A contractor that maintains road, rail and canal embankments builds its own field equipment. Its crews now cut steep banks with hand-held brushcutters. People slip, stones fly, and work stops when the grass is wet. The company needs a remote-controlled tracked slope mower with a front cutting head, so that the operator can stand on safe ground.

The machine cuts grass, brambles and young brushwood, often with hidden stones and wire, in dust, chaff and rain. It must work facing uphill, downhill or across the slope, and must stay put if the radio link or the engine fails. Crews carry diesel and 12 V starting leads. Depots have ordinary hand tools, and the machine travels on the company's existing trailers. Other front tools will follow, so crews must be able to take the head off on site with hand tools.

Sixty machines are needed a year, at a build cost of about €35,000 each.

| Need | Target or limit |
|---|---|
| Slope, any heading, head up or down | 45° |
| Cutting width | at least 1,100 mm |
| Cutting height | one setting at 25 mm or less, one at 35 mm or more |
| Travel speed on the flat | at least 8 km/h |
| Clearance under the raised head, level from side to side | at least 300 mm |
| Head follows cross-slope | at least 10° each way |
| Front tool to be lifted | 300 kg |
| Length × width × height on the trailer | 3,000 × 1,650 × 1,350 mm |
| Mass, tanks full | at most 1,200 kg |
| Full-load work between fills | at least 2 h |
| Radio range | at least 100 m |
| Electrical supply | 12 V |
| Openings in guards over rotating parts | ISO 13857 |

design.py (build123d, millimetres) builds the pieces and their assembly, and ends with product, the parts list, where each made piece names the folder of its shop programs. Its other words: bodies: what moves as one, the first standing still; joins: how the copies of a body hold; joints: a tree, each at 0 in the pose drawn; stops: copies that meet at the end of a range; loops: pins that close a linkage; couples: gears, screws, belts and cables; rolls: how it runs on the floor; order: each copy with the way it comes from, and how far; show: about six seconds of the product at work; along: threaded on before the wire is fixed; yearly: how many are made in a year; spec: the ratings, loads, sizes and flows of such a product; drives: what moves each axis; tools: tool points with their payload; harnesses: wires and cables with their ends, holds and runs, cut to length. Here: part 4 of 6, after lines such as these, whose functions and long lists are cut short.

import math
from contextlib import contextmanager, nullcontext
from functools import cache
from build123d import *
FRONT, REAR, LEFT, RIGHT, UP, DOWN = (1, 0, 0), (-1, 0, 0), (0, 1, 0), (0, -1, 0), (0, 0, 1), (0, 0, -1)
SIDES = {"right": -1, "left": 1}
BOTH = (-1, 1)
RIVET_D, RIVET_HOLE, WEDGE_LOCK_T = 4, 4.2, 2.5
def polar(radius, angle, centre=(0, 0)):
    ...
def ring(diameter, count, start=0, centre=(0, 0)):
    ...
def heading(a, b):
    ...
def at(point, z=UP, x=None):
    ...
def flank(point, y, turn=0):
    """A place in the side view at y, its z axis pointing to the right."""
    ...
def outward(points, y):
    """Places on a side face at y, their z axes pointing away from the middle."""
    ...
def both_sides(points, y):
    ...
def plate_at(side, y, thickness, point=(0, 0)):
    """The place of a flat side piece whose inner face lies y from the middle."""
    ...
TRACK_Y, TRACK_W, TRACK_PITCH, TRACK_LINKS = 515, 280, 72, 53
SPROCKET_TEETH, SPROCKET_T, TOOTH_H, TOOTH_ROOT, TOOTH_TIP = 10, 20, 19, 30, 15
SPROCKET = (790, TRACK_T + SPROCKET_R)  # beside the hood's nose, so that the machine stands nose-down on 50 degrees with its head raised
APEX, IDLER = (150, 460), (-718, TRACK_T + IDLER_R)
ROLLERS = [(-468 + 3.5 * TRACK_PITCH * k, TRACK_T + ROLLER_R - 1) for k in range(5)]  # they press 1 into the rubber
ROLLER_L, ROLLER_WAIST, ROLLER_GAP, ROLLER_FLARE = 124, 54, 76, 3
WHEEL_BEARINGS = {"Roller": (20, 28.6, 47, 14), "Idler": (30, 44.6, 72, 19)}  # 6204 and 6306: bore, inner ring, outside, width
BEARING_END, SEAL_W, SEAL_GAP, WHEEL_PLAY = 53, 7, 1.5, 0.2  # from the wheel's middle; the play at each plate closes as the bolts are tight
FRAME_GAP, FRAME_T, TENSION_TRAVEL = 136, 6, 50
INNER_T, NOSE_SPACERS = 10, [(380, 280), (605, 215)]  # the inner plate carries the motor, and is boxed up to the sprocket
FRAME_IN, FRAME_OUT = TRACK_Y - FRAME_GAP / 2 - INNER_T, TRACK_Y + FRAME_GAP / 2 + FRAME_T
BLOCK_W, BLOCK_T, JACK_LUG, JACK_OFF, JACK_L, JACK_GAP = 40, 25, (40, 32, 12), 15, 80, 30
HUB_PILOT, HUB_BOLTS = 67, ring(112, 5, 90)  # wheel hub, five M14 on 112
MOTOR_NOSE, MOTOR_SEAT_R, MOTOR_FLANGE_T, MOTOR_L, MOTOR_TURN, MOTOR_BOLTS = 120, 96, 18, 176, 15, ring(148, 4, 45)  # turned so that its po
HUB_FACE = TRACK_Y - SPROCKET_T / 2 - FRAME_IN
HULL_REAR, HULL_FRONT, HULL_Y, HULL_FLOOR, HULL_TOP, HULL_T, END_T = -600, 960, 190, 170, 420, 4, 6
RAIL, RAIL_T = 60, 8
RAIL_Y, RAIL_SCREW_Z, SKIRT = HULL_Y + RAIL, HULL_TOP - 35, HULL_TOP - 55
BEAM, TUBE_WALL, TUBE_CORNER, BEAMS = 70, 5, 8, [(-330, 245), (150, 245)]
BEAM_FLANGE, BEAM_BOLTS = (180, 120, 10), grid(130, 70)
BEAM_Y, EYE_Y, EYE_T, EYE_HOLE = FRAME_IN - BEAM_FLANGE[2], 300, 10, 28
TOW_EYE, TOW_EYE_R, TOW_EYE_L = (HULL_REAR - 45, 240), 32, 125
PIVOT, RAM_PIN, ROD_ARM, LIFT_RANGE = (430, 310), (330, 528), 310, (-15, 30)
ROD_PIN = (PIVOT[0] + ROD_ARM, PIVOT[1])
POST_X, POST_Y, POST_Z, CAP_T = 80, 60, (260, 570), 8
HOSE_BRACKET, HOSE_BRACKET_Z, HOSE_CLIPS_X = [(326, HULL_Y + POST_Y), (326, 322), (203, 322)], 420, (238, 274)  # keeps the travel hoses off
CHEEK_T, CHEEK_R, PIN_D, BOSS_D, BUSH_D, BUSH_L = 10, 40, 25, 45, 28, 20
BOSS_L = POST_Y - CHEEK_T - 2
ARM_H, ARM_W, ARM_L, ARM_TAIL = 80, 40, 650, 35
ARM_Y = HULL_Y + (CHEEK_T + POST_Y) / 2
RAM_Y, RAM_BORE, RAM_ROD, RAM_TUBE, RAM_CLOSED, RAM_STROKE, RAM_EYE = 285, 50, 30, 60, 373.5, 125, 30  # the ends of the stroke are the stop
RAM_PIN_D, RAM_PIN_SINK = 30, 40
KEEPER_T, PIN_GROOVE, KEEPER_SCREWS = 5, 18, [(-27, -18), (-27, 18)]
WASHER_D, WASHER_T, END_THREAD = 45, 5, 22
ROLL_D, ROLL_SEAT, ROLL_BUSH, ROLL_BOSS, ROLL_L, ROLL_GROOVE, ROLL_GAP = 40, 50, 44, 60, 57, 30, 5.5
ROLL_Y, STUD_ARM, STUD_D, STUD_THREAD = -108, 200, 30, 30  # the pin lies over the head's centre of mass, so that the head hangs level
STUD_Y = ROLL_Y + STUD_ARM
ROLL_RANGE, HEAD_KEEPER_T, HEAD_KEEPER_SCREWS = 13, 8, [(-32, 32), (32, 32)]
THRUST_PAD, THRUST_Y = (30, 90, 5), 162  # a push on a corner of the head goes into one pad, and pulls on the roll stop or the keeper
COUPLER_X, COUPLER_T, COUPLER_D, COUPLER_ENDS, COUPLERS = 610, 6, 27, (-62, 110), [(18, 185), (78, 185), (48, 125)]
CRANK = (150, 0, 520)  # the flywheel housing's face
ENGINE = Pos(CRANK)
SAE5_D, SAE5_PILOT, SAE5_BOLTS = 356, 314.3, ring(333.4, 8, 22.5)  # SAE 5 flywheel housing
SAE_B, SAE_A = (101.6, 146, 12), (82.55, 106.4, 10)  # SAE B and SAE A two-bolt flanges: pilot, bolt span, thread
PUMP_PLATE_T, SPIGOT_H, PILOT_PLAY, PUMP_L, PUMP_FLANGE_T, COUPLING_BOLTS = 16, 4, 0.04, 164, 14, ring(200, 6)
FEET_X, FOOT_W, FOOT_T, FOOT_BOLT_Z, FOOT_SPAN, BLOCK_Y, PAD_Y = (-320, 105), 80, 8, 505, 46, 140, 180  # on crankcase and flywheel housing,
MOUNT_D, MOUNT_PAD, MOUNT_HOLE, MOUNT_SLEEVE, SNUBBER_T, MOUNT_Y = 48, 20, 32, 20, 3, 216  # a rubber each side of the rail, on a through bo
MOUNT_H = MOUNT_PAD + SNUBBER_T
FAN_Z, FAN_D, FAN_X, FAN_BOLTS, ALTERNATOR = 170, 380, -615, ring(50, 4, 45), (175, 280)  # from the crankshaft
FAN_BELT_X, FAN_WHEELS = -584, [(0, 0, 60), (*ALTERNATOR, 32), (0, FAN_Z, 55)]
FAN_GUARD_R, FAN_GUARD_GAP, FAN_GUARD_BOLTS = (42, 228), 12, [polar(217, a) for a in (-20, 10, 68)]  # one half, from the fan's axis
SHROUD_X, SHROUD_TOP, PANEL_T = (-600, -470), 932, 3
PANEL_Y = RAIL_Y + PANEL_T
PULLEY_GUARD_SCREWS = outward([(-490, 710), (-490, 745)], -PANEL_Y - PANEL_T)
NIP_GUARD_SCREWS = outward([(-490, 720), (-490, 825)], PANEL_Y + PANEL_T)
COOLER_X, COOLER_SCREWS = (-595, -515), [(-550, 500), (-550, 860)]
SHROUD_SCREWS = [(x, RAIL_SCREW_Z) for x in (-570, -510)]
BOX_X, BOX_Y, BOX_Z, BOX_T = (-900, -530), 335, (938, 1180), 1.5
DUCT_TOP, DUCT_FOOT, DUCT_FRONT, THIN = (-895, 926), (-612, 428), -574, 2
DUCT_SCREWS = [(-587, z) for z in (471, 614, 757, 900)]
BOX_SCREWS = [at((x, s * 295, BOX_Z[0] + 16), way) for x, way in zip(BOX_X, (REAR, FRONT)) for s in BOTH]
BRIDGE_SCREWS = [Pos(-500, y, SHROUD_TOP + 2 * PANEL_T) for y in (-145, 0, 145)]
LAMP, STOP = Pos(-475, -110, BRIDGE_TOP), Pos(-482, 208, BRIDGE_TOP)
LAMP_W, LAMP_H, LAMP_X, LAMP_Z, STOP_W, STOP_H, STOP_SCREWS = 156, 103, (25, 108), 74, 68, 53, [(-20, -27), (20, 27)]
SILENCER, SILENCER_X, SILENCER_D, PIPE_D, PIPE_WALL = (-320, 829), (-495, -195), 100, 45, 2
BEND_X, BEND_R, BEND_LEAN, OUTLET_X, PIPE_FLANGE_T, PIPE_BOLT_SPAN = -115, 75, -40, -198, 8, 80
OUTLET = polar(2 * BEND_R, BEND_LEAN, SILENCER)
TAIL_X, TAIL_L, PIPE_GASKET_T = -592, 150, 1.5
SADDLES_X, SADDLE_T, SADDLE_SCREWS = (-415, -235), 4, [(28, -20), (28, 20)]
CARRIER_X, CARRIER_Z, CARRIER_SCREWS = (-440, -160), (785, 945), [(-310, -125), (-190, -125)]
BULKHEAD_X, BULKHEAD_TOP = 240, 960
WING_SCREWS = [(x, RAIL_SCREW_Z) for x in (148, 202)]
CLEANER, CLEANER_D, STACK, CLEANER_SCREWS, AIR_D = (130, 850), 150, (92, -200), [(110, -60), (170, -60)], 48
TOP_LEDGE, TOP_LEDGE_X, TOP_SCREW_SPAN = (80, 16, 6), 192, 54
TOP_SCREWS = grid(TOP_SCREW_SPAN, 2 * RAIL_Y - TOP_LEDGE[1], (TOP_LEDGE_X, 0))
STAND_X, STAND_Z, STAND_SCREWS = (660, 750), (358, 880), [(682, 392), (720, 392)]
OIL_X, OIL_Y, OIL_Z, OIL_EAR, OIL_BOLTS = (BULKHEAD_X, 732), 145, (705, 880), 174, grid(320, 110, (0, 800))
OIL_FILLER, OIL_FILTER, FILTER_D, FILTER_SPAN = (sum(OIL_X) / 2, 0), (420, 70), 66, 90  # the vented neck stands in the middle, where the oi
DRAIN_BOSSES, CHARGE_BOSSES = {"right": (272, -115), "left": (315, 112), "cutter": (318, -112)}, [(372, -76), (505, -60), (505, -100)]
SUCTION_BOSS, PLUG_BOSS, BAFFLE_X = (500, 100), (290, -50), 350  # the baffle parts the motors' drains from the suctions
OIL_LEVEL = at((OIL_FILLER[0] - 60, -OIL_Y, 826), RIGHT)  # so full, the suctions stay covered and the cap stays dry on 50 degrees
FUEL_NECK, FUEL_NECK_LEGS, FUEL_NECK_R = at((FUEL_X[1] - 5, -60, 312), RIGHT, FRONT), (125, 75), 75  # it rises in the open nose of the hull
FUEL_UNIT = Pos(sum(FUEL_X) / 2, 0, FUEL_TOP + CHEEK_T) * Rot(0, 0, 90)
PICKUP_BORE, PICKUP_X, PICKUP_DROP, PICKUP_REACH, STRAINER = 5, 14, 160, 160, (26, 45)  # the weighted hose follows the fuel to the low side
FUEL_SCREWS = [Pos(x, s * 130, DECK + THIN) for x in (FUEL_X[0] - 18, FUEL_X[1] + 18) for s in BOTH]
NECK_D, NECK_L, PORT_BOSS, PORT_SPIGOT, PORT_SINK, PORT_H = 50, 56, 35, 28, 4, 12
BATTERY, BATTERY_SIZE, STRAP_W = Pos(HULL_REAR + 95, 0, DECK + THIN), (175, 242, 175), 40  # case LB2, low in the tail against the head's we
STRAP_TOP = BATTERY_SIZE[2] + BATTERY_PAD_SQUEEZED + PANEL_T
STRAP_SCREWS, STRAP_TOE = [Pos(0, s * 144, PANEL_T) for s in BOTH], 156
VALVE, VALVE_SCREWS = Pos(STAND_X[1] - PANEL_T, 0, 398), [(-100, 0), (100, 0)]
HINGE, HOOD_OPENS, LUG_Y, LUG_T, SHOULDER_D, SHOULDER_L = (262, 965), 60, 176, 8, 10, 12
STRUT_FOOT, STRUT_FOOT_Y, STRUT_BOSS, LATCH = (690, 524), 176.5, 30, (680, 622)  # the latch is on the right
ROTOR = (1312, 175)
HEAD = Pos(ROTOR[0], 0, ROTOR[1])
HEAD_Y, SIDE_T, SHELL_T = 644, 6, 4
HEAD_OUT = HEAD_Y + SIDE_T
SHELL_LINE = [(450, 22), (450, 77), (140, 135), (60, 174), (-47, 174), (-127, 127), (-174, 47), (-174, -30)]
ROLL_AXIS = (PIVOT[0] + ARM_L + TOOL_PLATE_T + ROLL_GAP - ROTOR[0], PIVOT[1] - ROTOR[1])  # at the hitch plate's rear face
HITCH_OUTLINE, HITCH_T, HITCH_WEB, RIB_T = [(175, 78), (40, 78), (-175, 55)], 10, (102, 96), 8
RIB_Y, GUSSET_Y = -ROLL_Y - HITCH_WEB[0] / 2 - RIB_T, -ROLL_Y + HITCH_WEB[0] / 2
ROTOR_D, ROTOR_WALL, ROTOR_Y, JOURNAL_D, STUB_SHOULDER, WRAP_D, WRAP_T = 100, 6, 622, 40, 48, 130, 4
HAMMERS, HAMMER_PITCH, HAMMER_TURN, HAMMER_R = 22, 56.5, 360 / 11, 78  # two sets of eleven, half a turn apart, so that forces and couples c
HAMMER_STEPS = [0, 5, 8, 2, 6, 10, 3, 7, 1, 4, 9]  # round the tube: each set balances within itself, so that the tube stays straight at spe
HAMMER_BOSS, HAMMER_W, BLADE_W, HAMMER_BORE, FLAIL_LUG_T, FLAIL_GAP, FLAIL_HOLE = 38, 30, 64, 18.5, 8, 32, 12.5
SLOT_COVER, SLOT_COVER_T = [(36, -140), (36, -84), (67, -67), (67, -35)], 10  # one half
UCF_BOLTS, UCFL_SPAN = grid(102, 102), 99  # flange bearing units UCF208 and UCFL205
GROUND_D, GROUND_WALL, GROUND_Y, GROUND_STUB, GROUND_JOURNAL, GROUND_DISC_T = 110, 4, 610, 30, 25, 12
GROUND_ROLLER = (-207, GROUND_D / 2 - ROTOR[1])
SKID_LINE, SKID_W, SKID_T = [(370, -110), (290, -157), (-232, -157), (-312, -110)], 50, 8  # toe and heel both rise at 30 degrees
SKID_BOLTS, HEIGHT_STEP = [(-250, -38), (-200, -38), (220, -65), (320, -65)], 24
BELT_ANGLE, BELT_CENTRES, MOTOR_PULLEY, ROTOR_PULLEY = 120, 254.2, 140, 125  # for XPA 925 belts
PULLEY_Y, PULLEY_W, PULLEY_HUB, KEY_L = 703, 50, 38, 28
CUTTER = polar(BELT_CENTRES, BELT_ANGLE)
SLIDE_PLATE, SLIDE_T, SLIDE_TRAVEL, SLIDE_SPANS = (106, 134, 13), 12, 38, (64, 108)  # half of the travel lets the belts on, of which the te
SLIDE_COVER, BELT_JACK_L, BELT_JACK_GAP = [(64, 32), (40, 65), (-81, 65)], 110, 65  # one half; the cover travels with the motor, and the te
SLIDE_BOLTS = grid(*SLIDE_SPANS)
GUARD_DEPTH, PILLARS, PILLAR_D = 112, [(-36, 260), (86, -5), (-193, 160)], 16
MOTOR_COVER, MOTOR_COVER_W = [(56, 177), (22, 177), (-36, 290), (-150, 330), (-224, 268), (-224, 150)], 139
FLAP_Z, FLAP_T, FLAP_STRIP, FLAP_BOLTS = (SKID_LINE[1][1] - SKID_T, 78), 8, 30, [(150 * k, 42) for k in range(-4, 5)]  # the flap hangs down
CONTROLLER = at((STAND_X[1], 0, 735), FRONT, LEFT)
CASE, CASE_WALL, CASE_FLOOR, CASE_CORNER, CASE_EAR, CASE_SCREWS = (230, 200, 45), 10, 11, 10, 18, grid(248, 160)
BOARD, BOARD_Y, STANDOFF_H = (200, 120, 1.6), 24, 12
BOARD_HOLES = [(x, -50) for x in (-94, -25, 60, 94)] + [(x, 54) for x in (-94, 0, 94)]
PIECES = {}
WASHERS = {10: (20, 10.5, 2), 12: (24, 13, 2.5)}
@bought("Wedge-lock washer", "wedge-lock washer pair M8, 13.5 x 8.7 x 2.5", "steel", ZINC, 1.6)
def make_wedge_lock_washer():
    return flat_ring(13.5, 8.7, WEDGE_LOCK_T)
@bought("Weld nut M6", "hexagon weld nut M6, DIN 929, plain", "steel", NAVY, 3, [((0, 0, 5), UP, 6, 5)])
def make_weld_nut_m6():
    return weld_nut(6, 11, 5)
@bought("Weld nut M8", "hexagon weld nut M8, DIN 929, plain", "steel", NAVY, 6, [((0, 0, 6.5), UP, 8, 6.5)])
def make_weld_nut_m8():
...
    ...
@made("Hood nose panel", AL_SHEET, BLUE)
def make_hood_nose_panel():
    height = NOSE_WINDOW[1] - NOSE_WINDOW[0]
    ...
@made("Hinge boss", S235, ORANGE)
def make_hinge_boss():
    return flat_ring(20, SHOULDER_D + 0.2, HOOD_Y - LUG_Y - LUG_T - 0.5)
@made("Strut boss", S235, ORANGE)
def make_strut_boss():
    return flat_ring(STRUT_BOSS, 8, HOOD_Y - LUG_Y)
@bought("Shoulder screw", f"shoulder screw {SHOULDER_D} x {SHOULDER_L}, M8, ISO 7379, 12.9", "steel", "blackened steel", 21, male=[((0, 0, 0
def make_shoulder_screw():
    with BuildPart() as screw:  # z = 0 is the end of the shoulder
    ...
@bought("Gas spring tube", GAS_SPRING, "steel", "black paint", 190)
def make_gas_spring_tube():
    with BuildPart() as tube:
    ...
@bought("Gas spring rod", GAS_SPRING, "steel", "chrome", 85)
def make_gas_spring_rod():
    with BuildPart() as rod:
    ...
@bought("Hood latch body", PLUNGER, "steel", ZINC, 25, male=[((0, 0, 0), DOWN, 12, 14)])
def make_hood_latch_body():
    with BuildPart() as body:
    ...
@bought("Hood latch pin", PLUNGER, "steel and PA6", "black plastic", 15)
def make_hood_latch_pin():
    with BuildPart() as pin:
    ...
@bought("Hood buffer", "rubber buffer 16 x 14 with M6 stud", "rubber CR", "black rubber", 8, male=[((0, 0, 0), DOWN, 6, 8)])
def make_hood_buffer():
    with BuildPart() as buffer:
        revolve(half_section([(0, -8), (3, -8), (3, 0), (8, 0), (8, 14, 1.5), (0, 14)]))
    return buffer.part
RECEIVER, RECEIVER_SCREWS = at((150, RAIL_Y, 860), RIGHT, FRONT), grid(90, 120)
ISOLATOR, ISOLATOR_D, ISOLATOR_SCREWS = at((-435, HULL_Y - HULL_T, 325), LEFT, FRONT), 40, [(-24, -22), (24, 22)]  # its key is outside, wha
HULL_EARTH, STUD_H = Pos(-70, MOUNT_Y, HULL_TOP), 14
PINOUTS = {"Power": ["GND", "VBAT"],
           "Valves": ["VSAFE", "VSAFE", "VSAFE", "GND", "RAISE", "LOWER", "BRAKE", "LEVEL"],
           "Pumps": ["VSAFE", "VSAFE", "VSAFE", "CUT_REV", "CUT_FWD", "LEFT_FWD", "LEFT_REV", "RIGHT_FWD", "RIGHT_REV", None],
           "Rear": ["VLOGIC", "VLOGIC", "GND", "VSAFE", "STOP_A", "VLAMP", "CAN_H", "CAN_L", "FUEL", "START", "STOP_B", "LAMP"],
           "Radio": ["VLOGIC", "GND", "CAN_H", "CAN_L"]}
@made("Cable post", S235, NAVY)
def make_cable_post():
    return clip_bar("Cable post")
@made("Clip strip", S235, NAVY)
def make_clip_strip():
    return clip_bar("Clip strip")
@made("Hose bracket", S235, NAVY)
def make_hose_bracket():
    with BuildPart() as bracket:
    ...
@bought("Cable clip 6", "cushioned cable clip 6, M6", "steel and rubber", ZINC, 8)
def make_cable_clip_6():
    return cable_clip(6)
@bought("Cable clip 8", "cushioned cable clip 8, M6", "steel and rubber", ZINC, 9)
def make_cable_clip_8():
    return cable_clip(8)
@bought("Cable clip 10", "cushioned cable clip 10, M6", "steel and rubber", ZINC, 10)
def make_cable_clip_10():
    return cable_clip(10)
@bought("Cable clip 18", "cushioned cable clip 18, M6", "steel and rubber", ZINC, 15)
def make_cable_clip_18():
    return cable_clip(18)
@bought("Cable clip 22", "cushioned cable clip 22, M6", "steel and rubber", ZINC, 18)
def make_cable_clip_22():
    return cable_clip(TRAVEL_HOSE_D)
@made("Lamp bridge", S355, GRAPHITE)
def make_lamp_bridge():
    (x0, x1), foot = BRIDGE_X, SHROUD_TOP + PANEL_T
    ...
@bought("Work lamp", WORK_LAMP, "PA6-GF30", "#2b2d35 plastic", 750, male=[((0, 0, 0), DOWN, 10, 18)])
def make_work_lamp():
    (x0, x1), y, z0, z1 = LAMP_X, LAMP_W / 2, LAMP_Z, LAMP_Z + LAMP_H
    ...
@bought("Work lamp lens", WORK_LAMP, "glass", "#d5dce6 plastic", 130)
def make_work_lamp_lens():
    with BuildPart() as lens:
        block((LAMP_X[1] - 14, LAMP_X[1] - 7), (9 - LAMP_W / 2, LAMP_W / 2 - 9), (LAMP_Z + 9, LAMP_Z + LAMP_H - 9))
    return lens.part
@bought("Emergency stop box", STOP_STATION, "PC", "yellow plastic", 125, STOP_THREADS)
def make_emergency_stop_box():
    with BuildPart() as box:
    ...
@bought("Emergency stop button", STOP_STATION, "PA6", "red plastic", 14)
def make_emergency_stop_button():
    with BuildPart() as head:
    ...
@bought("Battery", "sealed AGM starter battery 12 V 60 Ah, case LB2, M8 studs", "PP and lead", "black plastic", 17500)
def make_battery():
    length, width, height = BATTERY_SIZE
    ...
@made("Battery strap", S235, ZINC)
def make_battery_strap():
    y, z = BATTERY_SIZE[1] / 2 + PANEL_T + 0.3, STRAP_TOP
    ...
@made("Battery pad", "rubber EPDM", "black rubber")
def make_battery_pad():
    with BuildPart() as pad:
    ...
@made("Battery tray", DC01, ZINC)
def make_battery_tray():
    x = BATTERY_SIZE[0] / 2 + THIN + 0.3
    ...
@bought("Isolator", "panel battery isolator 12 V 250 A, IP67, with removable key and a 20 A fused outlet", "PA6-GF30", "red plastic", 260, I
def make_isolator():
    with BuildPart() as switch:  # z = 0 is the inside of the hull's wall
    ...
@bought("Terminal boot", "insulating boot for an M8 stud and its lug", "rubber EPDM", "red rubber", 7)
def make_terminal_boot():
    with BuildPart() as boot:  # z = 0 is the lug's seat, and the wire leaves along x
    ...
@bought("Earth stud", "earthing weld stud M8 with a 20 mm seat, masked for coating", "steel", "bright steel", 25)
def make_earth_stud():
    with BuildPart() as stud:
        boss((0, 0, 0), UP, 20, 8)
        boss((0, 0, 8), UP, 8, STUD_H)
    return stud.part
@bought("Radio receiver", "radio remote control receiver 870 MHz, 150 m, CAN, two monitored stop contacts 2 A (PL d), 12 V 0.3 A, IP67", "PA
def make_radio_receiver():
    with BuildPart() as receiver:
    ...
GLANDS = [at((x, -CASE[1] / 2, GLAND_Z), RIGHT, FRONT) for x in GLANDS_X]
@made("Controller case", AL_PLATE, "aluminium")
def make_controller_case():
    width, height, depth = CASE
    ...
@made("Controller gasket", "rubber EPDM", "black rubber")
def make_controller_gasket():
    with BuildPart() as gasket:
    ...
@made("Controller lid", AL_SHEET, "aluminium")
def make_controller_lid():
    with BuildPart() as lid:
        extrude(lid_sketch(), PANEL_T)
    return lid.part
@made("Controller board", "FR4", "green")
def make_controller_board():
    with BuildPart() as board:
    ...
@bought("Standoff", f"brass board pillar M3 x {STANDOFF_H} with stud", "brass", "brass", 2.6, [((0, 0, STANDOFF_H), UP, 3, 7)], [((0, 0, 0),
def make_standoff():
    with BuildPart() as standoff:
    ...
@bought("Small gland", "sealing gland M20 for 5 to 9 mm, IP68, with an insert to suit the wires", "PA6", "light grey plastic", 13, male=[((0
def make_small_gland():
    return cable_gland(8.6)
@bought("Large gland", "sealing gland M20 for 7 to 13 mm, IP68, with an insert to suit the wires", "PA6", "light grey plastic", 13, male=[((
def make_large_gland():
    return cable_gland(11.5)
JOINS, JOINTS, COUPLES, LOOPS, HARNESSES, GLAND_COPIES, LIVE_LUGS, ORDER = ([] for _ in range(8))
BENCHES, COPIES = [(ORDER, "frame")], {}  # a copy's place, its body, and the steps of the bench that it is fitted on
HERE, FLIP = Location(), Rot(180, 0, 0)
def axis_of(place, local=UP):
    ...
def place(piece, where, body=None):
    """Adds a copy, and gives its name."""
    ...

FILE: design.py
def step(names, way=None, travel=None, **more):
    BENCHES[-1][0].append({"put": list(names), **({"from": list(way), "travel": travel} if way and not more else more)})


def join(kind, name, *others):
    JOINS.extend([name, other, kind] for other in others)


def fit(piece, where=HERE, way=None, travel=150, body=None, weld=(), press=(), **more):
    """Fits one copy; it comes along its own z axis unless a way is given."""
    name = place(piece, where, body)
    step([name], way or axis_of(where), travel, **more)
    join("weld", name, *weld)
    join("press", name, *press)
    return name


def fit_all(piece, places, travel, body=None, **way_in):
    """Fits copies along their own z axes, those that come the same way in one step."""
    names = [place(piece, p, body) for p in places]
    for way in dict.fromkeys(tuple(axis_of(p)) for p in places):
        step([n for n, p in zip(names, places) if tuple(axis_of(p)) == way], way, travel, **way_in)
    return names


def fit_unit(parts, where, way=None, travel=150):
    """Fits the parts {piece: body} of a bought unit together."""
    names = [place(piece, where, body) for piece, body in parts.items()]
    step(names, way or axis_of(where), travel)
    return names


@contextmanager
def group(name, way=UP, travel=900, body=None, **more):
    """What is fitted inside is built aside, and then goes on as one."""
    BENCHES.append(([], body or BENCHES[-1][1]))
    yield
    steps, _ = BENCHES.pop()
    BENCHES[-1][0].append({"group": name, "steps": steps})
    step(["@" + name], way, travel, **more)


@contextmanager
def on_bench_of(unit):
    """What is fitted inside goes onto that copy before it leaves its bench."""
    _, body, steps = COPIES[unit]
    BENCHES.append((steps, body))
    yield
    BENCHES.pop()

def standard(kind, size, lock=""):
    norm = {"Hex bolt": "ISO4017", "Cap screw": "ISO4762", "Button screw": "ISO7380", "Grub screw": "ISO4026", "Nut": "ISO4032", "Lock nut": "ISO7040", "Washer": "ISO7089"}[kind]
    PIECES[f"{kind} {size}{lock}"] = {"bought": f"{norm} {size}"}
    return f"{kind} {size}{lock}"


def nuts(d, places, travel=25, body=None):
    return fit_all(standard("Lock nut", f"M{d}"), places, travel, body)


def screws(d, length, places, kind="Hex bolt", grip=0, washer=False, body=None, lock=True, **way_in):
    """Screws at those places; with a grip, lock nuts go on so far below. Those in tapped metal, from M6 on, are set with thread lock."""
    seats = places
    if washer:
        fit_all(standard("Washer", f"M{d}"), places, 10, body)
        seats = [p * Pos(0, 0, WASHERS[d][2]) for p in places]
    names = fit_all(standard(kind, f"M{d}x{length}", ", thread lock" * (lock and not grip and d >= 6)), seats, length + 2, body, **way_in)
    if grip:
        nuts(d, [p * Pos(0, 0, -grip) * FLIP for p in places], length - grip + 2, body)
    return names


def hot_bolts(length, places):
    """M8 bolts on the exhaust, where thread lock would burn."""
    fit_all("Wedge-lock washer", places, 10)
    screws(8, length, [p * Pos(0, 0, WEDGE_LOCK_T) for p in places], lock=False)


def weld_nuts(d, places, depth, host):
    """Weld nuts on the far side of a sheet, so far below the screws' seats."""
    for nut in fit_all(f"Weld nut M{d}", [p * Pos(0, 0, -depth) * FLIP for p in places], 12):
        join("weld", nut, host)


def joint(name, on, point, axis, kind="hinge", **more):
    JOINTS.append({"name": name, "type": kind, "on": on, "moves": name, "at": list(point), "axis": list(axis), **more})


def jack_screw(lug, length=JACK_L, gap=JACK_GAP):
    """A tension screw with its lock nut, through the lug at that place."""
    fit(standard("Nut", "M12"), lug * Pos(0, 0, JACK_LUG[2]), travel=15)
    screws(12, length, [lug * Pos(0, 0, length - gap)], lock=False)


HOSE_BRACKETS = {s: Pos(0, 0, HOSE_BRACKET_Z) * Rot(90 - 90 * s, 0, 0) for s in BOTH}


def build_hull():
    tub = fit("Hull tub")  # seams are MAG fillet welds; weld nuts are projection-welded
    fit("Hull rear plate", at((HULL_REAR, 0, 0), REAR, RIGHT), weld=[tub])
    fit("Hull front plate", at((HULL_FRONT, 0, 0), FRONT, LEFT), weld=[tub])
    fit("Cable post", weld=[tub])
    for centre in BEAMS:
        beam = fit("Cross beam", flank(centre, 0), travel=700, weld=[tub])
        for s in BOTH:
            fit("Beam flange", *outward([centre], s * BEAM_Y), weld=[beam])
    for side, s in SIDES.items():
        out = (0, s, 0)
        fit(f"{side.title()} rail", RAILS[s], out, weld=[tub])
        post = fit("Ram post", Pos(RAM_PIN[0], s * (HULL_Y + POST_Y / 2), POST_Z[0]), out, weld=[tub])
        fit("Post trunnion", *outward([RAM_PIN], s * (RAM_Y - RAM_EYE / 2 - 0.5)), weld=[post])
        fit("Hose bracket", HOSE_BRACKETS[s], out, weld=[post])
        cap = fit("Post cap", Pos(RAM_PIN[0], s * (HULL_Y + POST_Y / 2), POST_Z[1]), weld=[post])
        fit("Lifting eye", plate_at(s, HULL_Y + (POST_Y - EYE_T) / 2, EYE_T, (RAM_PIN[0], POST_Z[1] + CAP_T)), UP, weld=[cap])
        fit("Lifting eye", plate_at(s, EYE_Y, EYE_T, (BEAMS[0][0], BEAMS[0][1] + BEAM / 2)), UP, weld=["Cross beam-1"])
        fit("Tow eye", plate_at(s, HULL_Y, EYE_T, TOW_EYE), out, weld=[tub])
        fit("Pivot doubler", plate_at(s, HULL_Y, CHEEK_T, PIVOT), out, weld=[tub])
        fit("Pivot cheek", plate_at(s, HULL_Y + POST_Y, CHEEK_T, PIVOT), out, weld=[post])
    fit("Earth stud", HULL_EARTH, weld=["Left rail-1"])


def build_wheel(name, centre, s, way):
    """A roller or idler on two ball bearings behind shaft seals, and its fixed axle; gives the copy that the track lies on."""
    middle = flank(centre, s * TRACK_Y)
    ends = [middle, middle * FLIP]
    kind, bearing = ("Idler", "Idler bearing") if centre == IDLER else ("Roller", "Bearing")
    with group(name, way, 250):
        if centre == IDLER:
            hub = fit("Idler hub", middle, body=name)
            rim = [fit("Idler disc", end * Pos(0, 0, ROLLER_GAP / 2), body=name, weld=[hub]) for end in ends][0]
        else:
            hub = rim = fit("Track roller", middle, body=name)
        fit(f"{kind} axle", middle)
        for end in ends:
            outer, _ = fit_unit({f"{bearing} outer ring": name, f"{bearing} inner ring": "frame"}, end * Pos(0, 0, BEARING_END - WHEEL_BEARINGS[kind][3]), travel=40)
            join("press", outer, hub)
            fit(f"{kind} seal", end * Pos(0, 0, BEARING_END + SEAL_GAP), travel=40, body=name, press=[hub])
            fit(f"{kind} collar", end * Pos(0, 0, BEARING_END), travel=40)
    joint(name, "frame", middle.position, LEFT)
    return rim


def build_track_unit(side, s):
    out, drive = (0, s, 0), f"{side} sprocket"
    hub = outward([SPROCKET], s * FRAME_IN)[0]
    motor = hub * Rot(0, 0, s * MOTOR_TURN)
    faces = [(s * FRAME_OUT, s), (s * FRAME_IN, -s)]
    lugs = [at((IDLER[0] + BLOCK_W / 2 + JACK_GAP, y + n * JACK_OFF, IDLER[1]), FRONT, (0, n, 0)) for y, n in faces]
    wheels = {f"{side} idler": (IDLER, REAR), f"{side} apex roller": (APEX, UP), **{f"{side} roller {k}": (p, DOWN) for k, p in enumerate(ROLLERS, 1)}}
    with group(f"{side} track unit", out, 400):
        inner = fit("Inner track plate", plate_at(s, FRAME_IN, INNER_T))
        for seat in outward([(x + dx, z + dz) for x, z in BEAMS for dx, dz in BEAM_BOLTS], s * (FRAME_IN + INNER_T)):
            fit("Weld nut M16", seat, weld=[inner])
        spacers = [fit("Track spacer", flank(p, s * TRACK_Y), out, weld=[inner]) for p in BEAMS + NOSE_SPACERS]
        outer = fit("Outer track plate", plate_at(s, FRAME_OUT - FRAME_T, FRAME_T), out, weld=spacers)
        for lug, plate in zip(lugs, (outer, inner)):
            fit("Tension lug", lug, axis_of(lug, FRONT), weld=[plate])
        fit("Motor guard", plate_at(s, FRAME_IN - MOTOR_L, MOTOR_L, SPROCKET), (0, -s, 0), weld=[inner])
        rims = {name: build_wheel(name, centre, s, way) for name, (centre, way) in wheels.items()}
        for (y, n), lug in zip(faces, lugs):
            screws(12, 25, [at((x, y, z), (0, n, 0)) for x, z in (APEX, *ROLLERS)])
            slide = at((IDLER[0], y, IDLER[1]), (0, n, 0), FRONT)
            fit("Tension block", slide)
            screws(16, 60, [slide * Pos(0, 0, BLOCK_T)])
            jack_screw(lug)
        step([place("Travel motor", motor), place("Travel motor shaft", hub, drive)], (0, -s, 0), 250)
        screws(12, 45, [motor * Pos(*p, -MOTOR_FLANGE_T) * FLIP for p in MOTOR_BOLTS], "Cap screw", lock=False)
        nuts(12, [motor * Pos(*p, INNER_T) for p in MOTOR_BOLTS], 200)
        fit("Travel motor hub", hub, body=drive)
        sprocket = fit("Sprocket", hub * Pos(0, 0, HUB_FACE), body=drive)
        screws(14, 35, [hub * Pos(*p, HUB_FACE + SPROCKET_T) for p in HUB_BOLTS], body=drive)
    screws(16, 35, [at((x + dx, s * BEAM_Y, z + dz), (0, -s, 0)) for x, z in BEAMS for dx, dz in BEAM_BOLTS])
    belt = flank((0, 0), s * TRACK_Y)
    track = place("Rubber track", belt)
    step([track], in_place="wound")  # endless: levered on with the idler slackened
    for cleat in fit_all("Track cleat", [belt * p * Rot(-90, 0, 0) for p in track_places(0.5)], 30):
        join("glue", cleat, track)  # the track's maker vulcanises them on, and they come and run with it
    joint(drive, "frame", (SPROCKET[0], s * TRACK_Y, SPROCKET[1]), LEFT)
    COUPLES.extend({"follows": name, "drive": drive, "between": [rim, sprocket], "belt": track} for name, rim in rims.items())


LIFT = Pos(PIVOT[0], 0, PIVOT[1])
HITCH = HEAD * at((ROLL_AXIS[0], 0, ROLL_AXIS[1]), FRONT, LEFT)
ROLL = HITCH * Pos(ROLL_Y, 0)
COUPLINGS = [LIFT * at((COUPLER_X + COUPLER_T, -ARM_Y - y, z), FRONT, LEFT) for y, z in COUPLERS]
BARRELS = {side: Pos(RAM_PIN[0], s * RAM_Y, RAM_PIN[1]) * Rot(0, -heading(RAM_PIN, ROD_PIN), 0) for side, s in SIDES.items()}
PUMPS = [ENGINE * at((PUMP_PLATE_T + k * PUMP_L, 0, 0), FRONT, LEFT) for k in range(4)]
PISTON_PUMPS = {"left": "Travel pump-1", "right": "Travel pump-2", "cutter": "Cutter pump-1"}
CUTTER_FLANGE = HEAD * flank(CUTTER, SLIDE_T - HEAD_Y, BELT_ANGLE)
FILTER = Pos(*OIL_FILTER, OIL_Z[1] + CHEEK_T) * Rot(0, 0, 80)


def end_screw(seat, body, length=20):
    fit("End washer", seat, body=body)
    screws(10, length, [seat * Pos(0, 0, WASHER_T)], body=body)


def build_lift():
    with group("lift frame", FRONT, 800, "lift"):
        cross = fit("Lift cross tube", LIFT * flank((ARM_L - ARM_W / 2, 0), 0))
        arms = [fit("Lift arm", LIFT * at((-ARM_TAIL, s * ARM_Y, 0), FRONT, LEFT), (0, s, 0), weld=[cross]) for s in BOTH]
        plate = fit("Tool plate", LIFT * at((ARM_L, 0, 0), FRONT, LEFT), weld=[cross, *arms])
        fit("Roll pin", ROLL, weld=[plate, cross])
        fit("Roll stop", HITCH * Pos(STUD_Y, 0), weld=[plate, cross])
        for s in BOTH:
            fit("Thrust pad", HITCH * Pos(s * THRUST_Y, 0, -ROLL_GAP), weld=[plate])
        bosses = []
        for s, arm in zip(BOTH, arms):
            fit("Arm trunnion", *outward([ROD_PIN], s * (RAM_Y - RAM_EYE / 2 - 0.5)), weld=[arm])
            fit("Coupler bracket", LIFT * at((COUPLER_X + COUPLER_T * (s < 0), s * ARM_Y, 0), (s, 0, 0), (0, s, 0)), UP, weld=[arm])
            bosses.append(fit("Pivot boss", flank(PIVOT, s * ARM_Y), (0, s, 0), weld=[arm]))
        for s, sleeve in zip(BOTH, bosses):
            for end in (HERE, FLIP):
                fit("Pivot bush", flank(PIVOT, s * ARM_Y) * end * Pos(0, 0, BOSS_L / 2 - BUSH_L - 1), travel=40, press=[sleeve])
        fit_all("Quick coupling", COUPLINGS, 80)
        fit_all("Bulkhead nut", [p * Pos(0, 0, -COUPLER_T) * FLIP for p in COUPLINGS], 70)
    joint("lift", "frame", LIFT.position, RIGHT, range=LIFT_RANGE)
    for side, s in SIDES.items():
        ram, rod, barrel = f"{side} ram", f"{side} ram rod", BARRELS[side]
        cheek = outward([PIVOT], s * (HULL_Y + POST_Y + CHEEK_T))[0]
        fit("Pivot pin", cheek, travel=85)
        fit("Pin keeper", cheek, REAR, 40)
        screws(8, 16, [cheek * Pos(*p, KEEPER_T) for p in KEEPER_SCREWS])
        out = math.dist(RAM_PIN, ROD_PIN) - RAM_CLOSED
        sockets = dict(zip(("frame", "lift"), outward([RAM_PIN, ROD_PIN], s * (RAM_Y - RAM_EYE / 2 - 0.5))))
        for body, socket in sockets.items():
            fit("Ram pin", socket, travel=RAM_PIN_SINK + 5, body=body)
        step([place("Lift cylinder", barrel, ram), place("Lift cylinder rod", barrel * Pos(out, 0, 0), rod)], (0, s, 0), 45)
        for body, socket in sockets.items():
            end_screw(socket * Pos(0, 0, RAM_EYE + 1), body, 90)
        joint(ram, "frame", barrel.position, RIGHT)
        joint(rod, ram, barrel.position, axis_of(barrel, FRONT), "slide")
        LOOPS.append({"between": [rod, "lift"], "at": [ROD_PIN[0], s * RAM_Y, ROD_PIN[1]], "axis": RIGHT})


def flange_bearing(name, body, seat, bolts, inner_ring):
    """Bolts a bearing unit down, and runs its two grub screws onto the shaft."""
    fit_unit({f"{name} bearing housing": None, f"{name} bearing inner ring": body}, seat)
    screws(12, 35, [seat * Pos(p) for p in bolts], washer=True)
    for mouth, way, d, wall in grub_threads(*inner_ring):
        length = math.ceil(wall)
        screws(d, length, [seat * at(mouth, way) * Pos(0, 0, length - wall)], "Grub screw", body=body)


def build_rotor():
    stations = [HEAD * flank((0, 0), HAMMER_PITCH * (k - (HAMMERS - 1) / 2), 20 + HAMMER_TURN * steps + 180 * (k >= HAMMERS / 2)) * Pos(HAMMER_R, 0) for k, steps in enumerate(2 * HAMMER_STEPS)]
    with group("rotor", DOWN, 400, "rotor"):  # after welding it is straightened, ground between centres and balanced in two planes to G16; hammers are sorted by weight
        tube = fit("Rotor tube", HEAD * flank((0, 0), 0))
        for piece, end in zip(("Rotor drive stub", "Rotor end stub"), both_sides([ROTOR], ROTOR_Y)):
            fit(piece, end, weld=[tube])
            fit("Wrap disc", end, weld=[tube])
        for station in stations:
            for z in (FLAIL_GAP / 2, -FLAIL_GAP / 2 - FLAIL_LUG_T):
                fit("Flail lug", station * Pos(0, 0, z), axis_of(station, FRONT), 60, weld=[tube])
        for seat in [station * Pos(-HAMMER_R, 0) * Rot(0, 0, 90 * s) for station in (stations[0], stations[-1] * FLIP) for s in BOTH]:
            fit("Balance weight", seat, axis_of(seat, FRONT), 60, weld=[tube])
        for k, station in enumerate(stations, 1):
            with group(f"hammer {k}", axis_of(station, FRONT), 90):
                fit("Hammer", station, body=f"hammer {k}")
                fit("Hammer bush", station, travel=60)
            outer = station * FLIP if k > HAMMERS / 2 else station
            screws(12, 65, [outer * Pos(0, 0, FLAIL_GAP / 2 + FLAIL_LUG_T)], grip=FLAIL_GAP + 2 * FLAIL_LUG_T)
    joint("rotor", "head", HEAD.position, RIGHT)
    for k, station in enumerate(stations, 1):
        joint(f"hammer {k}", "rotor", station.position, RIGHT, slack=True, holds_by="load")
    for s, seat in zip(BOTH, both_sides([ROTOR], HEAD_OUT)):
        fit("Slot cover", plate_at(s, HEAD_Y - SLOT_COVER_T, SLOT_COVER_T, ROTOR), DOWN)
        flange_bearing("Rotor", "rotor", seat, [(*p, UCF_T) for p in UCF_BOLTS], UCF_RING)


def build_ground_roller():
    centre = (ROTOR[0] + GROUND_ROLLER[0], ROTOR[1] + GROUND_ROLLER[1])
    with group("ground roller", DOWN, 200, "ground roller"):
        tube = fit("Ground roller tube", flank(centre, 0))
        for side, end in zip(SIDES, both_sides([centre], GROUND_Y)):
            with group(f"{side} roller end", axis_of(end), 120):
                stub = fit("Ground roller stub", end)
                disc = fit("Ground roller disc", end, weld=[stub])
            join("weld", disc, tube)
    for side, s in SIDES.items():
        out, y = (0, s, 0), s * (HEAD_OUT + SIDE_T)
        with group(f"{side} skid", out, 120):
            web = fit("Skid web", HEAD * plate_at(s, HEAD_OUT, SIDE_T))
            fit("Skid runner", HEAD * plate_at(s, HEAD_OUT - 16, SKID_W), DOWN, weld=[web])
            for x, z in ring(UCFL_SPAN, 2, 0, centre):
                fit("Weld nut M12", at((x, s * HEAD_OUT, z), (0, -s, 0), UP), weld=[web])
        bolts = [HEAD * p for p in outward(SKID_BOLTS, y)]
        screws(12, 30, bolts)
        nuts(12, [p * Pos(0, 0, -2 * SIDE_T) * FLIP for p in bolts[:2]], 20)
        step([place("Lock nut M12", p * Pos(0, 0, -2 * SIDE_T) * FLIP) for p in bolts[2:]], path=[[0, -s * 30, 0], [0, 0, -200]])
        flange_bearing("Roller", "ground roller", at((centre[0], y, centre[1]), out, (-s, 0, 0)), [(*p, UCFL_T) for p in ring(UCFL_SPAN, 2)], UCFL_RING)
    joint("ground roller", "head", (centre[0], 0, centre[1]), LEFT)


BELT_LUG = CUTTER_FLANGE * at((-SAE_A[0] / 2 - BELT_JACK_GAP, 0, SLIDE_T + SIDE_T + JACK_OFF), REAR, UP)


def build_belt_drive():
    with group("cutter motor", LEFT, 300):
        fit("Motor slide plate", CUTTER_FLANGE)
        fit_unit({"Cutter motor": None, "Cutter motor shaft": "cutter motor"}, CUTTER_FLANGE, LEFT)
        screws(10, 25, [CUTTER_FLANGE * Pos(*p, -PUMP_FLANGE_T) * FLIP for p in ring(SAE_A[1], 2, 90)], "Cap screw")
    screws(10, 20, [CUTTER_FLANGE * Pos(*p, SLIDE_T + SIDE_T + THIN) for p in SLIDE_BOLTS], washer=True)
    for name, body, seat in (("Motor", "cutter motor", CUTTER_FLANGE * Pos(0, 0, CUTTER_NOSE)), ("Rotor", "rotor", flank(ROTOR, -PULLEY_Y))):
        fit(f"{name} key", seat * Pos(0, 0, PULLEY_HUB / 2), axis_of(seat, FRONT), 20, body)
        fit(f"{name} pulley", seat, body=body)
        end_screw(seat * Pos(0, 0, PULLEY_HUB), body)
    belts = [fit("Wedge belt", flank(ROTOR, -PULLEY_Y - z, BELT_ANGLE), in_place="wound") for z in GROOVES_Z]  # endless: they go on with the motor pulley, its plate slid inward
    joint("cutter motor", "head", CUTTER_FLANGE.position, RIGHT)
    COUPLES.append({"follows": "rotor", "drive": "cutter motor", "between": ["Rotor pulley-1", "Motor pulley-1"], "belt": belts[0]})  # all three belts drive
    with group("belt guard", RIGHT, 200):
        face = fit("Belt guard face", flank(ROTOR, -HEAD_OUT - GUARD_DEPTH))
        front = fit("Belt guard front rim", flank(ROTOR, -HEAD_OUT - 1), LEFT, weld=[face])
        fit("Belt guard rear rim", flank(ROTOR, -HEAD_OUT - 1), LEFT, weld=[face, front])
    screws(8, 16, [HEAD * p for p in outward(PILLARS, -HEAD_OUT - GUARD_DEPTH - THIN)], "Button screw")


def build_head():
    joint("head", "lift", ROLL.position, FRONT, range=[-ROLL_RANGE, ROLL_RANGE], after={"lift": 20}, holds_by="load")
    with group("flail head", FRONT, 400, "head"):
        shell = fit("Head shell", HEAD)
        sides = [fit(piece, plate_at(s, HEAD_Y, SIDE_T, ROTOR), (0, s, 0), weld=[shell]) for piece, s in zip(("Head drive side", "Head left side"), BOTH)]
        for s, plate in zip(BOTH, sides):
            for x, z in [p for p in UCF_BOLTS if p[1] > 0]:
                fit("Weld nut M12", HEAD * at((x, s * HEAD_Y, z), (0, -s, 0)), weld=[plate])
        with group("hitch", UP, 200):
            sleeve = fit("Roll boss", ROLL * Pos(0, 0, ROLL_L / 2 - 2))
            plates = [fit("Hitch plate", HITCH, weld=[sleeve]), fit("Hitch web", ROLL * Pos(0, 0, ROLL_L - 2 - HITCH_T), weld=[sleeve])]
            ribs = [fit(piece, plate_at(s, y, RIB_T, ROTOR), FRONT, weld=plates if s < 0 else plates[:1]) for s in BOTH for piece, y in (("Hitch rib", RIB_Y), ("Hitch gusset", GUSSET_Y))]
        join("weld", shell, *ribs)
        fit("Motor cover", flank(ROTOR, MOTOR_COVER_W - HEAD_Y), UP, weld=[shell, sides[0]])
        fit("Belt tension lug", BELT_LUG, RIGHT, weld=sides[:1])
        for p in outward(PILLARS, -HEAD_OUT):
            fit("Guard pillar", HEAD * p, weld=sides[:1])
        for z in (ROLL_L - 10 - BUSH_L, -1):
            fit("Roll bush", ROLL * Pos(0, 0, z), REAR, press=[sleeve])
        fit("Slide cover", CUTTER_FLANGE * Pos(0, 0, SLIDE_T + SIDE_T))  # it goes on before the tension screw, and the motor's bolts hold it
        jack_screw(BELT_LUG, BELT_JACK_L, BELT_JACK_GAP)
        build_rotor()
        build_ground_roller()
        build_belt_drive()
        lip = HEAD * at((SHELL_LINE[0][0], 0, 0), FRONT, LEFT)
        fit("Front flap", lip)
        fit("Flap strip", lip * Pos(0, 0, FLAP_T))
        screws(8, 25, [lip * Pos(*p, FLAP_T + PANEL_T) for p in FLAP_BOLTS], "Button screw", grip=FLAP_T + PANEL_T + SHELL_T)
    keeper = ROLL * Pos(0, 0, ROLL_L - 2)
    fit("Head keeper", keeper, UP, body="head")
    screws(10, 20, [keeper * Pos(*p, HEAD_KEEPER_T) for p in HEAD_KEEPER_SCREWS], body="head")
    stop = HITCH * Pos(STUD_Y, 0, HITCH_T + 0.5)
    fit("Stop washer", stop, UP, body="lift")
    screws(16, 35, [stop * Pos(0, 0, HEAD_KEEPER_T)], body="lift")


def build_exhaust():
    axis = lambda x: at((x, *SILENCER), FRONT, LEFT)
    bend = at((BEND_X, *SILENCER), (0, *polar(1, BEND_LEAN + 90)), FRONT)
    flange = at((OUTLET_X, *OUTLET), FRONT, (0, *polar(1, BEND_LEAN + 90)))
    with group("exhaust", UP, 400):
        body = fit("Silencer body", axis(sum(SILENCER_X) / 2))
        fit("Silencer baffle", axis(SILENCER_X[1] - 60), weld=[body])
        for x in SADDLES_X:
            saddle = fit("Silencer saddle", Pos(x, *SILENCER), FRONT, 300, weld=[body])
            for dx, dz in SADDLE_SCREWS:
                fit("Weld nut M8", at((x + dx, -PANEL_Y - SADDLE_T, SILENCER[1] + dz), RIGHT), UP if dz > 0 else DOWN, 60, weld=[saddle])
        rear = fit("Silencer end", axis(SILENCER_X[0] - THIN), REAR, weld=[body])
        front = fit("Silencer end", axis(SILENCER_X[1]), weld=[body])
        fit("Tail pipe", axis(TAIL_X + TAIL_L / 2), REAR, weld=[rear])
        pipe = fit("Exhaust pipe", bend, FRONT, weld=[front])
        fit("Exhaust flange", flange, REAR, 400, weld=[pipe])
        fit("Heat shield", axis(sum(SILENCER_X) / 2) * Rot(0, 0, 160), REAR, 500, weld=["Silencer saddle-1", "Silencer saddle-2"])
        join("tie", fit("Exhaust lagging", bend, in_place="wound"), pipe)
        fit("Silencer carrier", way=UP, travel=300)
        hot_bolts(16, SADDLE_BOLTS)
    fit("Exhaust gasket", flange * FLIP, path=[[0, -130, 0], [0, -200, -60]])
    hot_bolts(25, [flange * Pos(*p, PIPE_FLANGE_T) for p in ring(PIPE_BOLT_SPAN, 2)])
    hot_bolts(20, [Pos(*p, CARRIER_Z[1]) for p in CARRIER_SCREWS])


def build_power_pack():
    mounts = [Pos(x, s * MOUNT_Y, HULL_TOP) * Rot(0, 0, 90 - 90 * s) for x in FEET_X for s in BOTH]
    for p in mounts:
        step([place("Engine mount rubber", p), place("Engine mount sleeve", p * Pos(0, 0, -RAIL_T - MOUNT_PAD))], UP, 60)
    fit_all("Engine mount plate", [p * Pos(0, 0, MOUNT_PAD) for p in mounts], 30)
    with group("power pack"):
        parts = [place(piece, ENGINE) for piece in ("Engine block", "Rocker cover", "Exhaust manifold", "Starter", "Alternator")]
        parts += [place("Engine filter", ENGINE * p) for p in both_sides([(-300, 55)], BLOCK_Y)]
        parts += [place(piece, ENGINE, body) for piece, body in (("Crankshaft", "crankshaft"), ("Fan pulley", "fan"), ("Alternator pulley", "alternator"))]
        step(parts)
        fit("Fan belt", ENGINE * Pos(FAN_BELT_X, 0, 0), in_place="wound")  # endless, and comes on the engine
        fan = ENGINE * at((FAN_X, 0, FAN_Z), REAR, RIGHT)
        fit("Cooling fan", fan, body="fan")
        screws(6, 16, [fan * Pos(*p, 6) for p in FAN_BOLTS], body="fan")
        for p in mounts:
            fit("Engine foot", p * Pos(0, 0, MOUNT_H), axis_of(p, LEFT))
        screws(10, 25, both_sides([(x + i * FOOT_SPAN / 2, FOOT_BOLT_Z) for x in FEET_X for i in BOTH], PAD_Y + FOOT_T))
        flywheel, housing = ENGINE * at((FLYWHEEL_X, 0, 0), FRONT, LEFT), ENGINE * at((0, 0, 0), FRONT, LEFT)
        fit("Flywheel coupling", flywheel, body="crankshaft")
        screws(8, 25, [flywheel * Pos(*p, COUPLING_T) for p in COUPLING_BOLTS], "Cap screw", body="crankshaft")
        fit("Pump plate", housing)
        screws(10, 30, [housing * Pos(*p, PUMP_PLATE_T) for p in SAE5_BOLTS])
        for piece, flange, seat in zip(("Travel pump", "Travel pump", "Cutter pump", "Gear pump"), (SAE_B, SAE_B, SAE_B, SAE_A), PUMPS):
            fit_unit({piece: None, f"{piece} shaft": "crankshaft"}, seat)  # each shaft has its own bearings, and is splined to the one before
            screws(flange[2], 30 if flange == SAE_B else 25, [seat * Pos(*p, PUMP_FLANGE_T) for p in ring(flange[1], 2)], "Cap screw")
        fit_all("Charge filter", [seat * at(*FILTER_HEAD[:2]) for seat in PUMPS[:3]], 20)
        fit("Port plug", PUMPS[1] * at(*FLUSH_PORT[:2]))
        build_exhaust()
    for piece, drop in (("Rebound rubber", RAIL_T), ("Engine mount plate", RAIL_T + MOUNT_PAD)):
        fit_all(piece, [p * Pos(0, 0, -drop) * FLIP for p in mounts], 30)
    for p in mounts:
        screws(12, 80, [p * Pos(0, 0, MOUNT_H + FOOT_T)], grip=FOOT_T + 2 * MOUNT_H + RAIL_T, path=[[0, 0, 82], axis_of(p, (0, 300, 0))])
    for name, (y, z, _) in zip(("crankshaft", "alternator", "fan"), FAN_WHEELS):
        joint(name, "frame", (CRANK[0] + FAN_BELT_X, y, CRANK[2] + z), FRONT)
    COUPLES.extend({"follows": name, "drive": "crankshaft", "between": [f"{name.title()} pulley-1", "Crankshaft-1"], "belt": "Fan belt-1"} for name in ("fan", "alternator"))


def push_on(piece, points, clip, unit):
    """Pushes a moulded hose over the stubs of a unit and of the engine, and clips both ends."""
    rubber = fit(piece, press=[unit, "Engine block-1"], in_place="threaded")  # bent and pushed on by hand, and held by its clips
    for end, inner in (points[:2], points[:-3:-1]):
        join("clamp", fit(clip, at(end, Vector(inner) - end, UP) * Pos(0, 0, 4), in_place="opened"), rubber)


def build_cooling():
    with group("cooler", REAR, 500):
        shroud = fit("Fan shroud")
        fit("Shroud top", weld=[shroud])
        fit("Shroud floor", way=REAR, weld=[shroud])
        fit("Fan ring", at((SHROUD_X[1], 0, CRANK[2] + FAN_Z), FRONT, DOWN), weld=[shroud])
        weld_nuts(6, both_sides(DUCT_SCREWS, PANEL_Y) + FAN_GUARD_SEATS, PANEL_T, shroud)
        weld_nuts(6, NIP_GUARD_SCREWS + PULLEY_GUARD_SCREWS, 2 * PANEL_T, shroud)
        weld_nuts(6, BRIDGE_SCREWS, 2 * PANEL_T, "Shroud top-1")
        fit("Cooler", way=REAR)
        screws(8, 16, both_sides(COOLER_SCREWS, PANEL_Y))
    screws(8, 12, both_sides(SHROUD_SCREWS, PANEL_Y))
    for s in BOTH:
        half = at((SHROUD_X[1] + FAN_GUARD_GAP + THIN * (s < 0), 0, CRANK[2] + FAN_Z), (s, 0, 0), (0, s, 0))
        swing = {"turn": {"at": list(half.position), "axis": FRONT, "angle": 180}} if s < 0 else {}  # both halves go in on the left, clear of the water stubs
        fit("Fan guard", half, path=[[0, 35, 0], [0, 0, 520]], **swing)
        *beside, above = [p for p in FAN_GUARD_SEATS if s * p.position.Y > 0]
        fit_all("Fan guard spacer", beside, 0, path=[[0, s * 300, 0]])
        fit("Fan guard spacer", above, UP)
        screws(6, 25, [p * Pos(0, 0, FAN_GUARD_GAP + THIN) for p in beside], path=[[25, 0, 0], [0, s * 500, 0]])
        screws(6, 25, [above * Pos(0, 0, FAN_GUARD_GAP + THIN)])
    fit("Fan belt guard", path=[[0, 20, 20], [0, 65, 32], [0, 0, 35], [0, 300, 0]])
    fit("Fan pulley guard", way=RIGHT, travel=400)
    screws(6, 12, NIP_GUARD_SCREWS + PULLEY_GUARD_SCREWS)
    for piece, points in zip(("Top water hose", "Bottom water hose"), WATER_WAYS):
        push_on(piece, points, "Water hose clip", "Cooler-1")
    with group("lamp bridge", UP, 300):
        fit("Lamp bridge")
        fit_unit({"Work lamp": None, "Work lamp lens": None}, LAMP)
        nuts(10, [LAMP * Pos(0, 0, -PANEL_T) * FLIP], 18)
        fit_unit({"Emergency stop box": None, "Emergency stop button": "stop button"}, STOP)
        screws(4, 10, [STOP * Pos(*p, -PANEL_T) * FLIP for p in STOP_SCREWS], "Cap screw")
    screws(6, 12, BRIDGE_SCREWS)
    joint("stop button", "frame", (STOP * Pos(0, 0, STOP_H)).position, DOWN, "slide", range=[0, 5])
    with group("intake duct", REAR, 400):
        duct = fit("Intake duct")
        weld_nuts(6, BOX_SCREWS, BOX_T + PANEL_T, fit("Intake floor", weld=[duct]))
    screws(6, 12, both_sides(DUCT_SCREWS, PANEL_Y + THIN))


def build_fuel_tank():
    mouth = FUEL_NECK * at((FUEL_NECK_LEGS[0] + FUEL_NECK_R, FUEL_NECK_R + FUEL_NECK_LEGS[1], 0), LEFT, FRONT)
    with group("fuel tank"):
        cover = fit("Fuel tank cover")
        fit("Filter seat", FUEL_UNIT * Pos(0, 0, -CHEEK_T), weld=[cover])
        fit("Fuel tank trough", way=DOWN, travel=250, weld=[cover])
        neck = fit("Fuel filler neck", FUEL_NECK, FRONT, weld=[cover])
        fit("Filler cap", mouth, press=[neck])  # a turn of the cap spreads its plug
        fit("Fuel strainer", FUEL_UNIT, path=[[-PICKUP_REACH - 15, -PICKUP_X, 20], [0, 0, 300]])  # it is let down on its hose
        fit("Fuel pickup", FUEL_UNIT, in_place="threaded")
        fit("Fuel tank unit", FUEL_UNIT, travel=200)
        screws(8, 16, [FUEL_UNIT * Pos(*p, 8) for p in ring(FILTER_SPAN, 2)])
    screws(8, 20, FUEL_SCREWS, grip=THIN + HULL_T)


def build_bulkhead():
    with group("bulkhead"):
        wall = fit("Bulkhead")
        for s in BOTH:
            fit("Top ledge", Pos(TOP_LEDGE_X, s * (RAIL_Y - TOP_LEDGE[1] / 2), BULKHEAD_TOP - TOP_LEDGE[2]), weld=[wall])
            fit("Hood lug", plate_at(s, LUG_Y, LUG_T, HINGE), FRONT, weld=[wall])
        for p in OIL_BOLTS:
            fit("Weld nut M8", at((BULKHEAD_X - PANEL_T, *p), REAR), weld=[wall])
        join("clamp", fit("Edge strip", at((BULKHEAD_X - PANEL_T / 2, HULL_Y, ARCH_WAY_Z), RIGHT, FRONT), path=[[0, -20, 0], [100, 0, 0]]), wall)
        fit("Radio receiver", RECEIVER, REAR, 300)
        screws(6, 12, [RECEIVER * Pos(*p, -PANEL_T) * FLIP for p in RECEIVER_SCREWS], "Button screw")
    screws(8, 12, both_sides(WING_SCREWS, PANEL_Y))
    with group("air cleaner", UP, 300):  # it lifts out with the top plate for a new element
        fit("Bulkhead top", Pos(0, 0, BULKHEAD_TOP))
        cleaner = fit("Air cleaner", way=REAR, travel=300)
        screws(8, 16, [Pos(*p, BULKHEAD_TOP + PANEL_T) for p in CLEANER_SCREWS])
        join("clamp", fit("Rain cap", Pos(*STACK, BULKHEAD_TOP + 36)), cleaner)
    screws(6, 10, [Pos(*p, BULKHEAD_TOP + PANEL_T) for p in TOP_SCREWS], "Button screw")
    push_on("Air hose", AIR_WAY, "Air hose clip", cleaner)

def build_controller():
    with group("controller", FRONT, 100):
        fit("Controller case", CONTROLLER)
        GLAND_COPIES.extend(fit("Small gland" if name in ("Power", "Radio") else "Large gland", CONTROLLER * p, travel=30) for name, p in zip(PINOUTS, GLANDS))
        seat = CONTROLLER * Pos(0, BOARD_Y, CASE_FLOOR)
        fit_all("Standoff", [seat * Pos(p) for p in BOARD_HOLES], 50)
        fit("Controller board", seat * Pos(0, 0, STANDOFF_H))
        screws(3, 6, [seat * Pos(*p, STANDOFF_H + BOARD[2]) for p in BOARD_HOLES], "Cap screw")
    screws(6, 20, [CONTROLLER * Pos(*p, CASE_FLOOR) for p in CASE_SCREWS], "Button screw")


def build_equipment():
    with group("equipment stand", path=[[115, 0, 0], [0, 0, 700]]):
        stand = fit("Equipment stand")
        fit("Clip strip", way=RIGHT, weld=[stand])
        weld_nuts(8, both_sides(STAND_SCREWS, HULL_Y) + outward([STRUT_FOOT], -HULL_Y), HULL_T + PANEL_T, stand)
        weld_nuts(6, [CONTROLLER * Pos(p) for p in CASE_SCREWS], PANEL_T, stand)
        join("clamp", fit("Edge strip", at((STAND_X[1] - PANEL_T / 2, STAND_WAY[0] - STAND_WAY_W / 2, STAND_WAY[1]), LEFT, FRONT), path=[[0, 20, 0], [100, 0, 0]]), stand)
        fit("Valve block", VALVE, REAR)
        screws(8, 16, [VALVE * at((PANEL_T, *p), FRONT) for p in VALVE_SCREWS])
        build_controller()
    screws(8, 16, both_sides(STAND_SCREWS, HULL_Y))
    with group("oil tank"):
        trough = fit("Oil tank trough")
        fit("Oil tank baffle", at((BAFFLE_X, 0, OIL_Z[0] + THIN), FRONT, LEFT), UP, 250, weld=[trough])
        cover = fit("Oil tank cover", travel=250, weld=[trough])
        for piece, spots in (("Port boss", (*DRAIN_BOSSES.values(), *CHARGE_BOSSES)), ("Suction boss", (SUCTION_BOSS, PLUG_BOSS))):
            for p in spots:
                fit(piece, Pos(*p, OIL_Z[0]) * FLIP, weld=[trough])
        neck = fit("Oil filler neck", Pos(*OIL_FILLER, OIL_Z[1] + NECK_L / 2), weld=[cover])
        fit("Port boss", OIL_LEVEL, weld=[cover])
        fit("Filter seat", FILTER * Pos(0, 0, -CHEEK_T), weld=[cover])
        fit("Filler cap", Pos(*OIL_FILLER, OIL_Z[1] + NECK_L), press=[neck])  # a turn of the cap spreads its plug
        fit("Sight glass", OIL_LEVEL * Pos(0, 0, PORT_H))
        fit("Port plug", Pos(*PLUG_BOSS, OIL_Z[0] - PORT_H) * FLIP)
        fit("Return filter", FILTER)
        screws(8, 16, [FILTER * Pos(*p, 8) for p in ring(FILTER_SPAN, 2)])
    screws(8, 16, [at((OIL_X[0] + THIN, *p), FRONT) for p in OIL_BOLTS])
    for p in OIL_BOLTS:
        fit("Tank spacer", at((OIL_X[1], *p), FRONT), UP, 200)
    screws(8, 35, [at((STAND_X[1], *p), FRONT) for p in OIL_BOLTS], grip=STAND_X[1] - OIL_X[1] + THIN)


def build_battery():
    fit("Isolator", ISOLATOR, path=[[0, -60, 0], [-300, 0, 0]])
    screws(6, 12, [ISOLATOR * Pos(*p, HULL_T) for p in ISOLATOR_SCREWS], "Button screw")
    with group("battery", REAR, 300):
        fit("Battery tray", BATTERY)
        fit("Battery", BATTERY)
        with group("battery strap", UP, 250):
            strap = fit("Battery strap", BATTERY)
            for p in STRAP_SCREWS:
                fit("Weld nut M8", BATTERY * p, travel=200, weld=[strap])
            join("glue", fit("Battery pad", BATTERY * Pos(0, 0, STRAP_TOP - PANEL_T) * FLIP, travel=200), strap)
    screws(8, 16, [BATTERY * p * Pos(0, 0, -PANEL_T - THIN - HULL_T) * FLIP for p in STRAP_SCREWS])
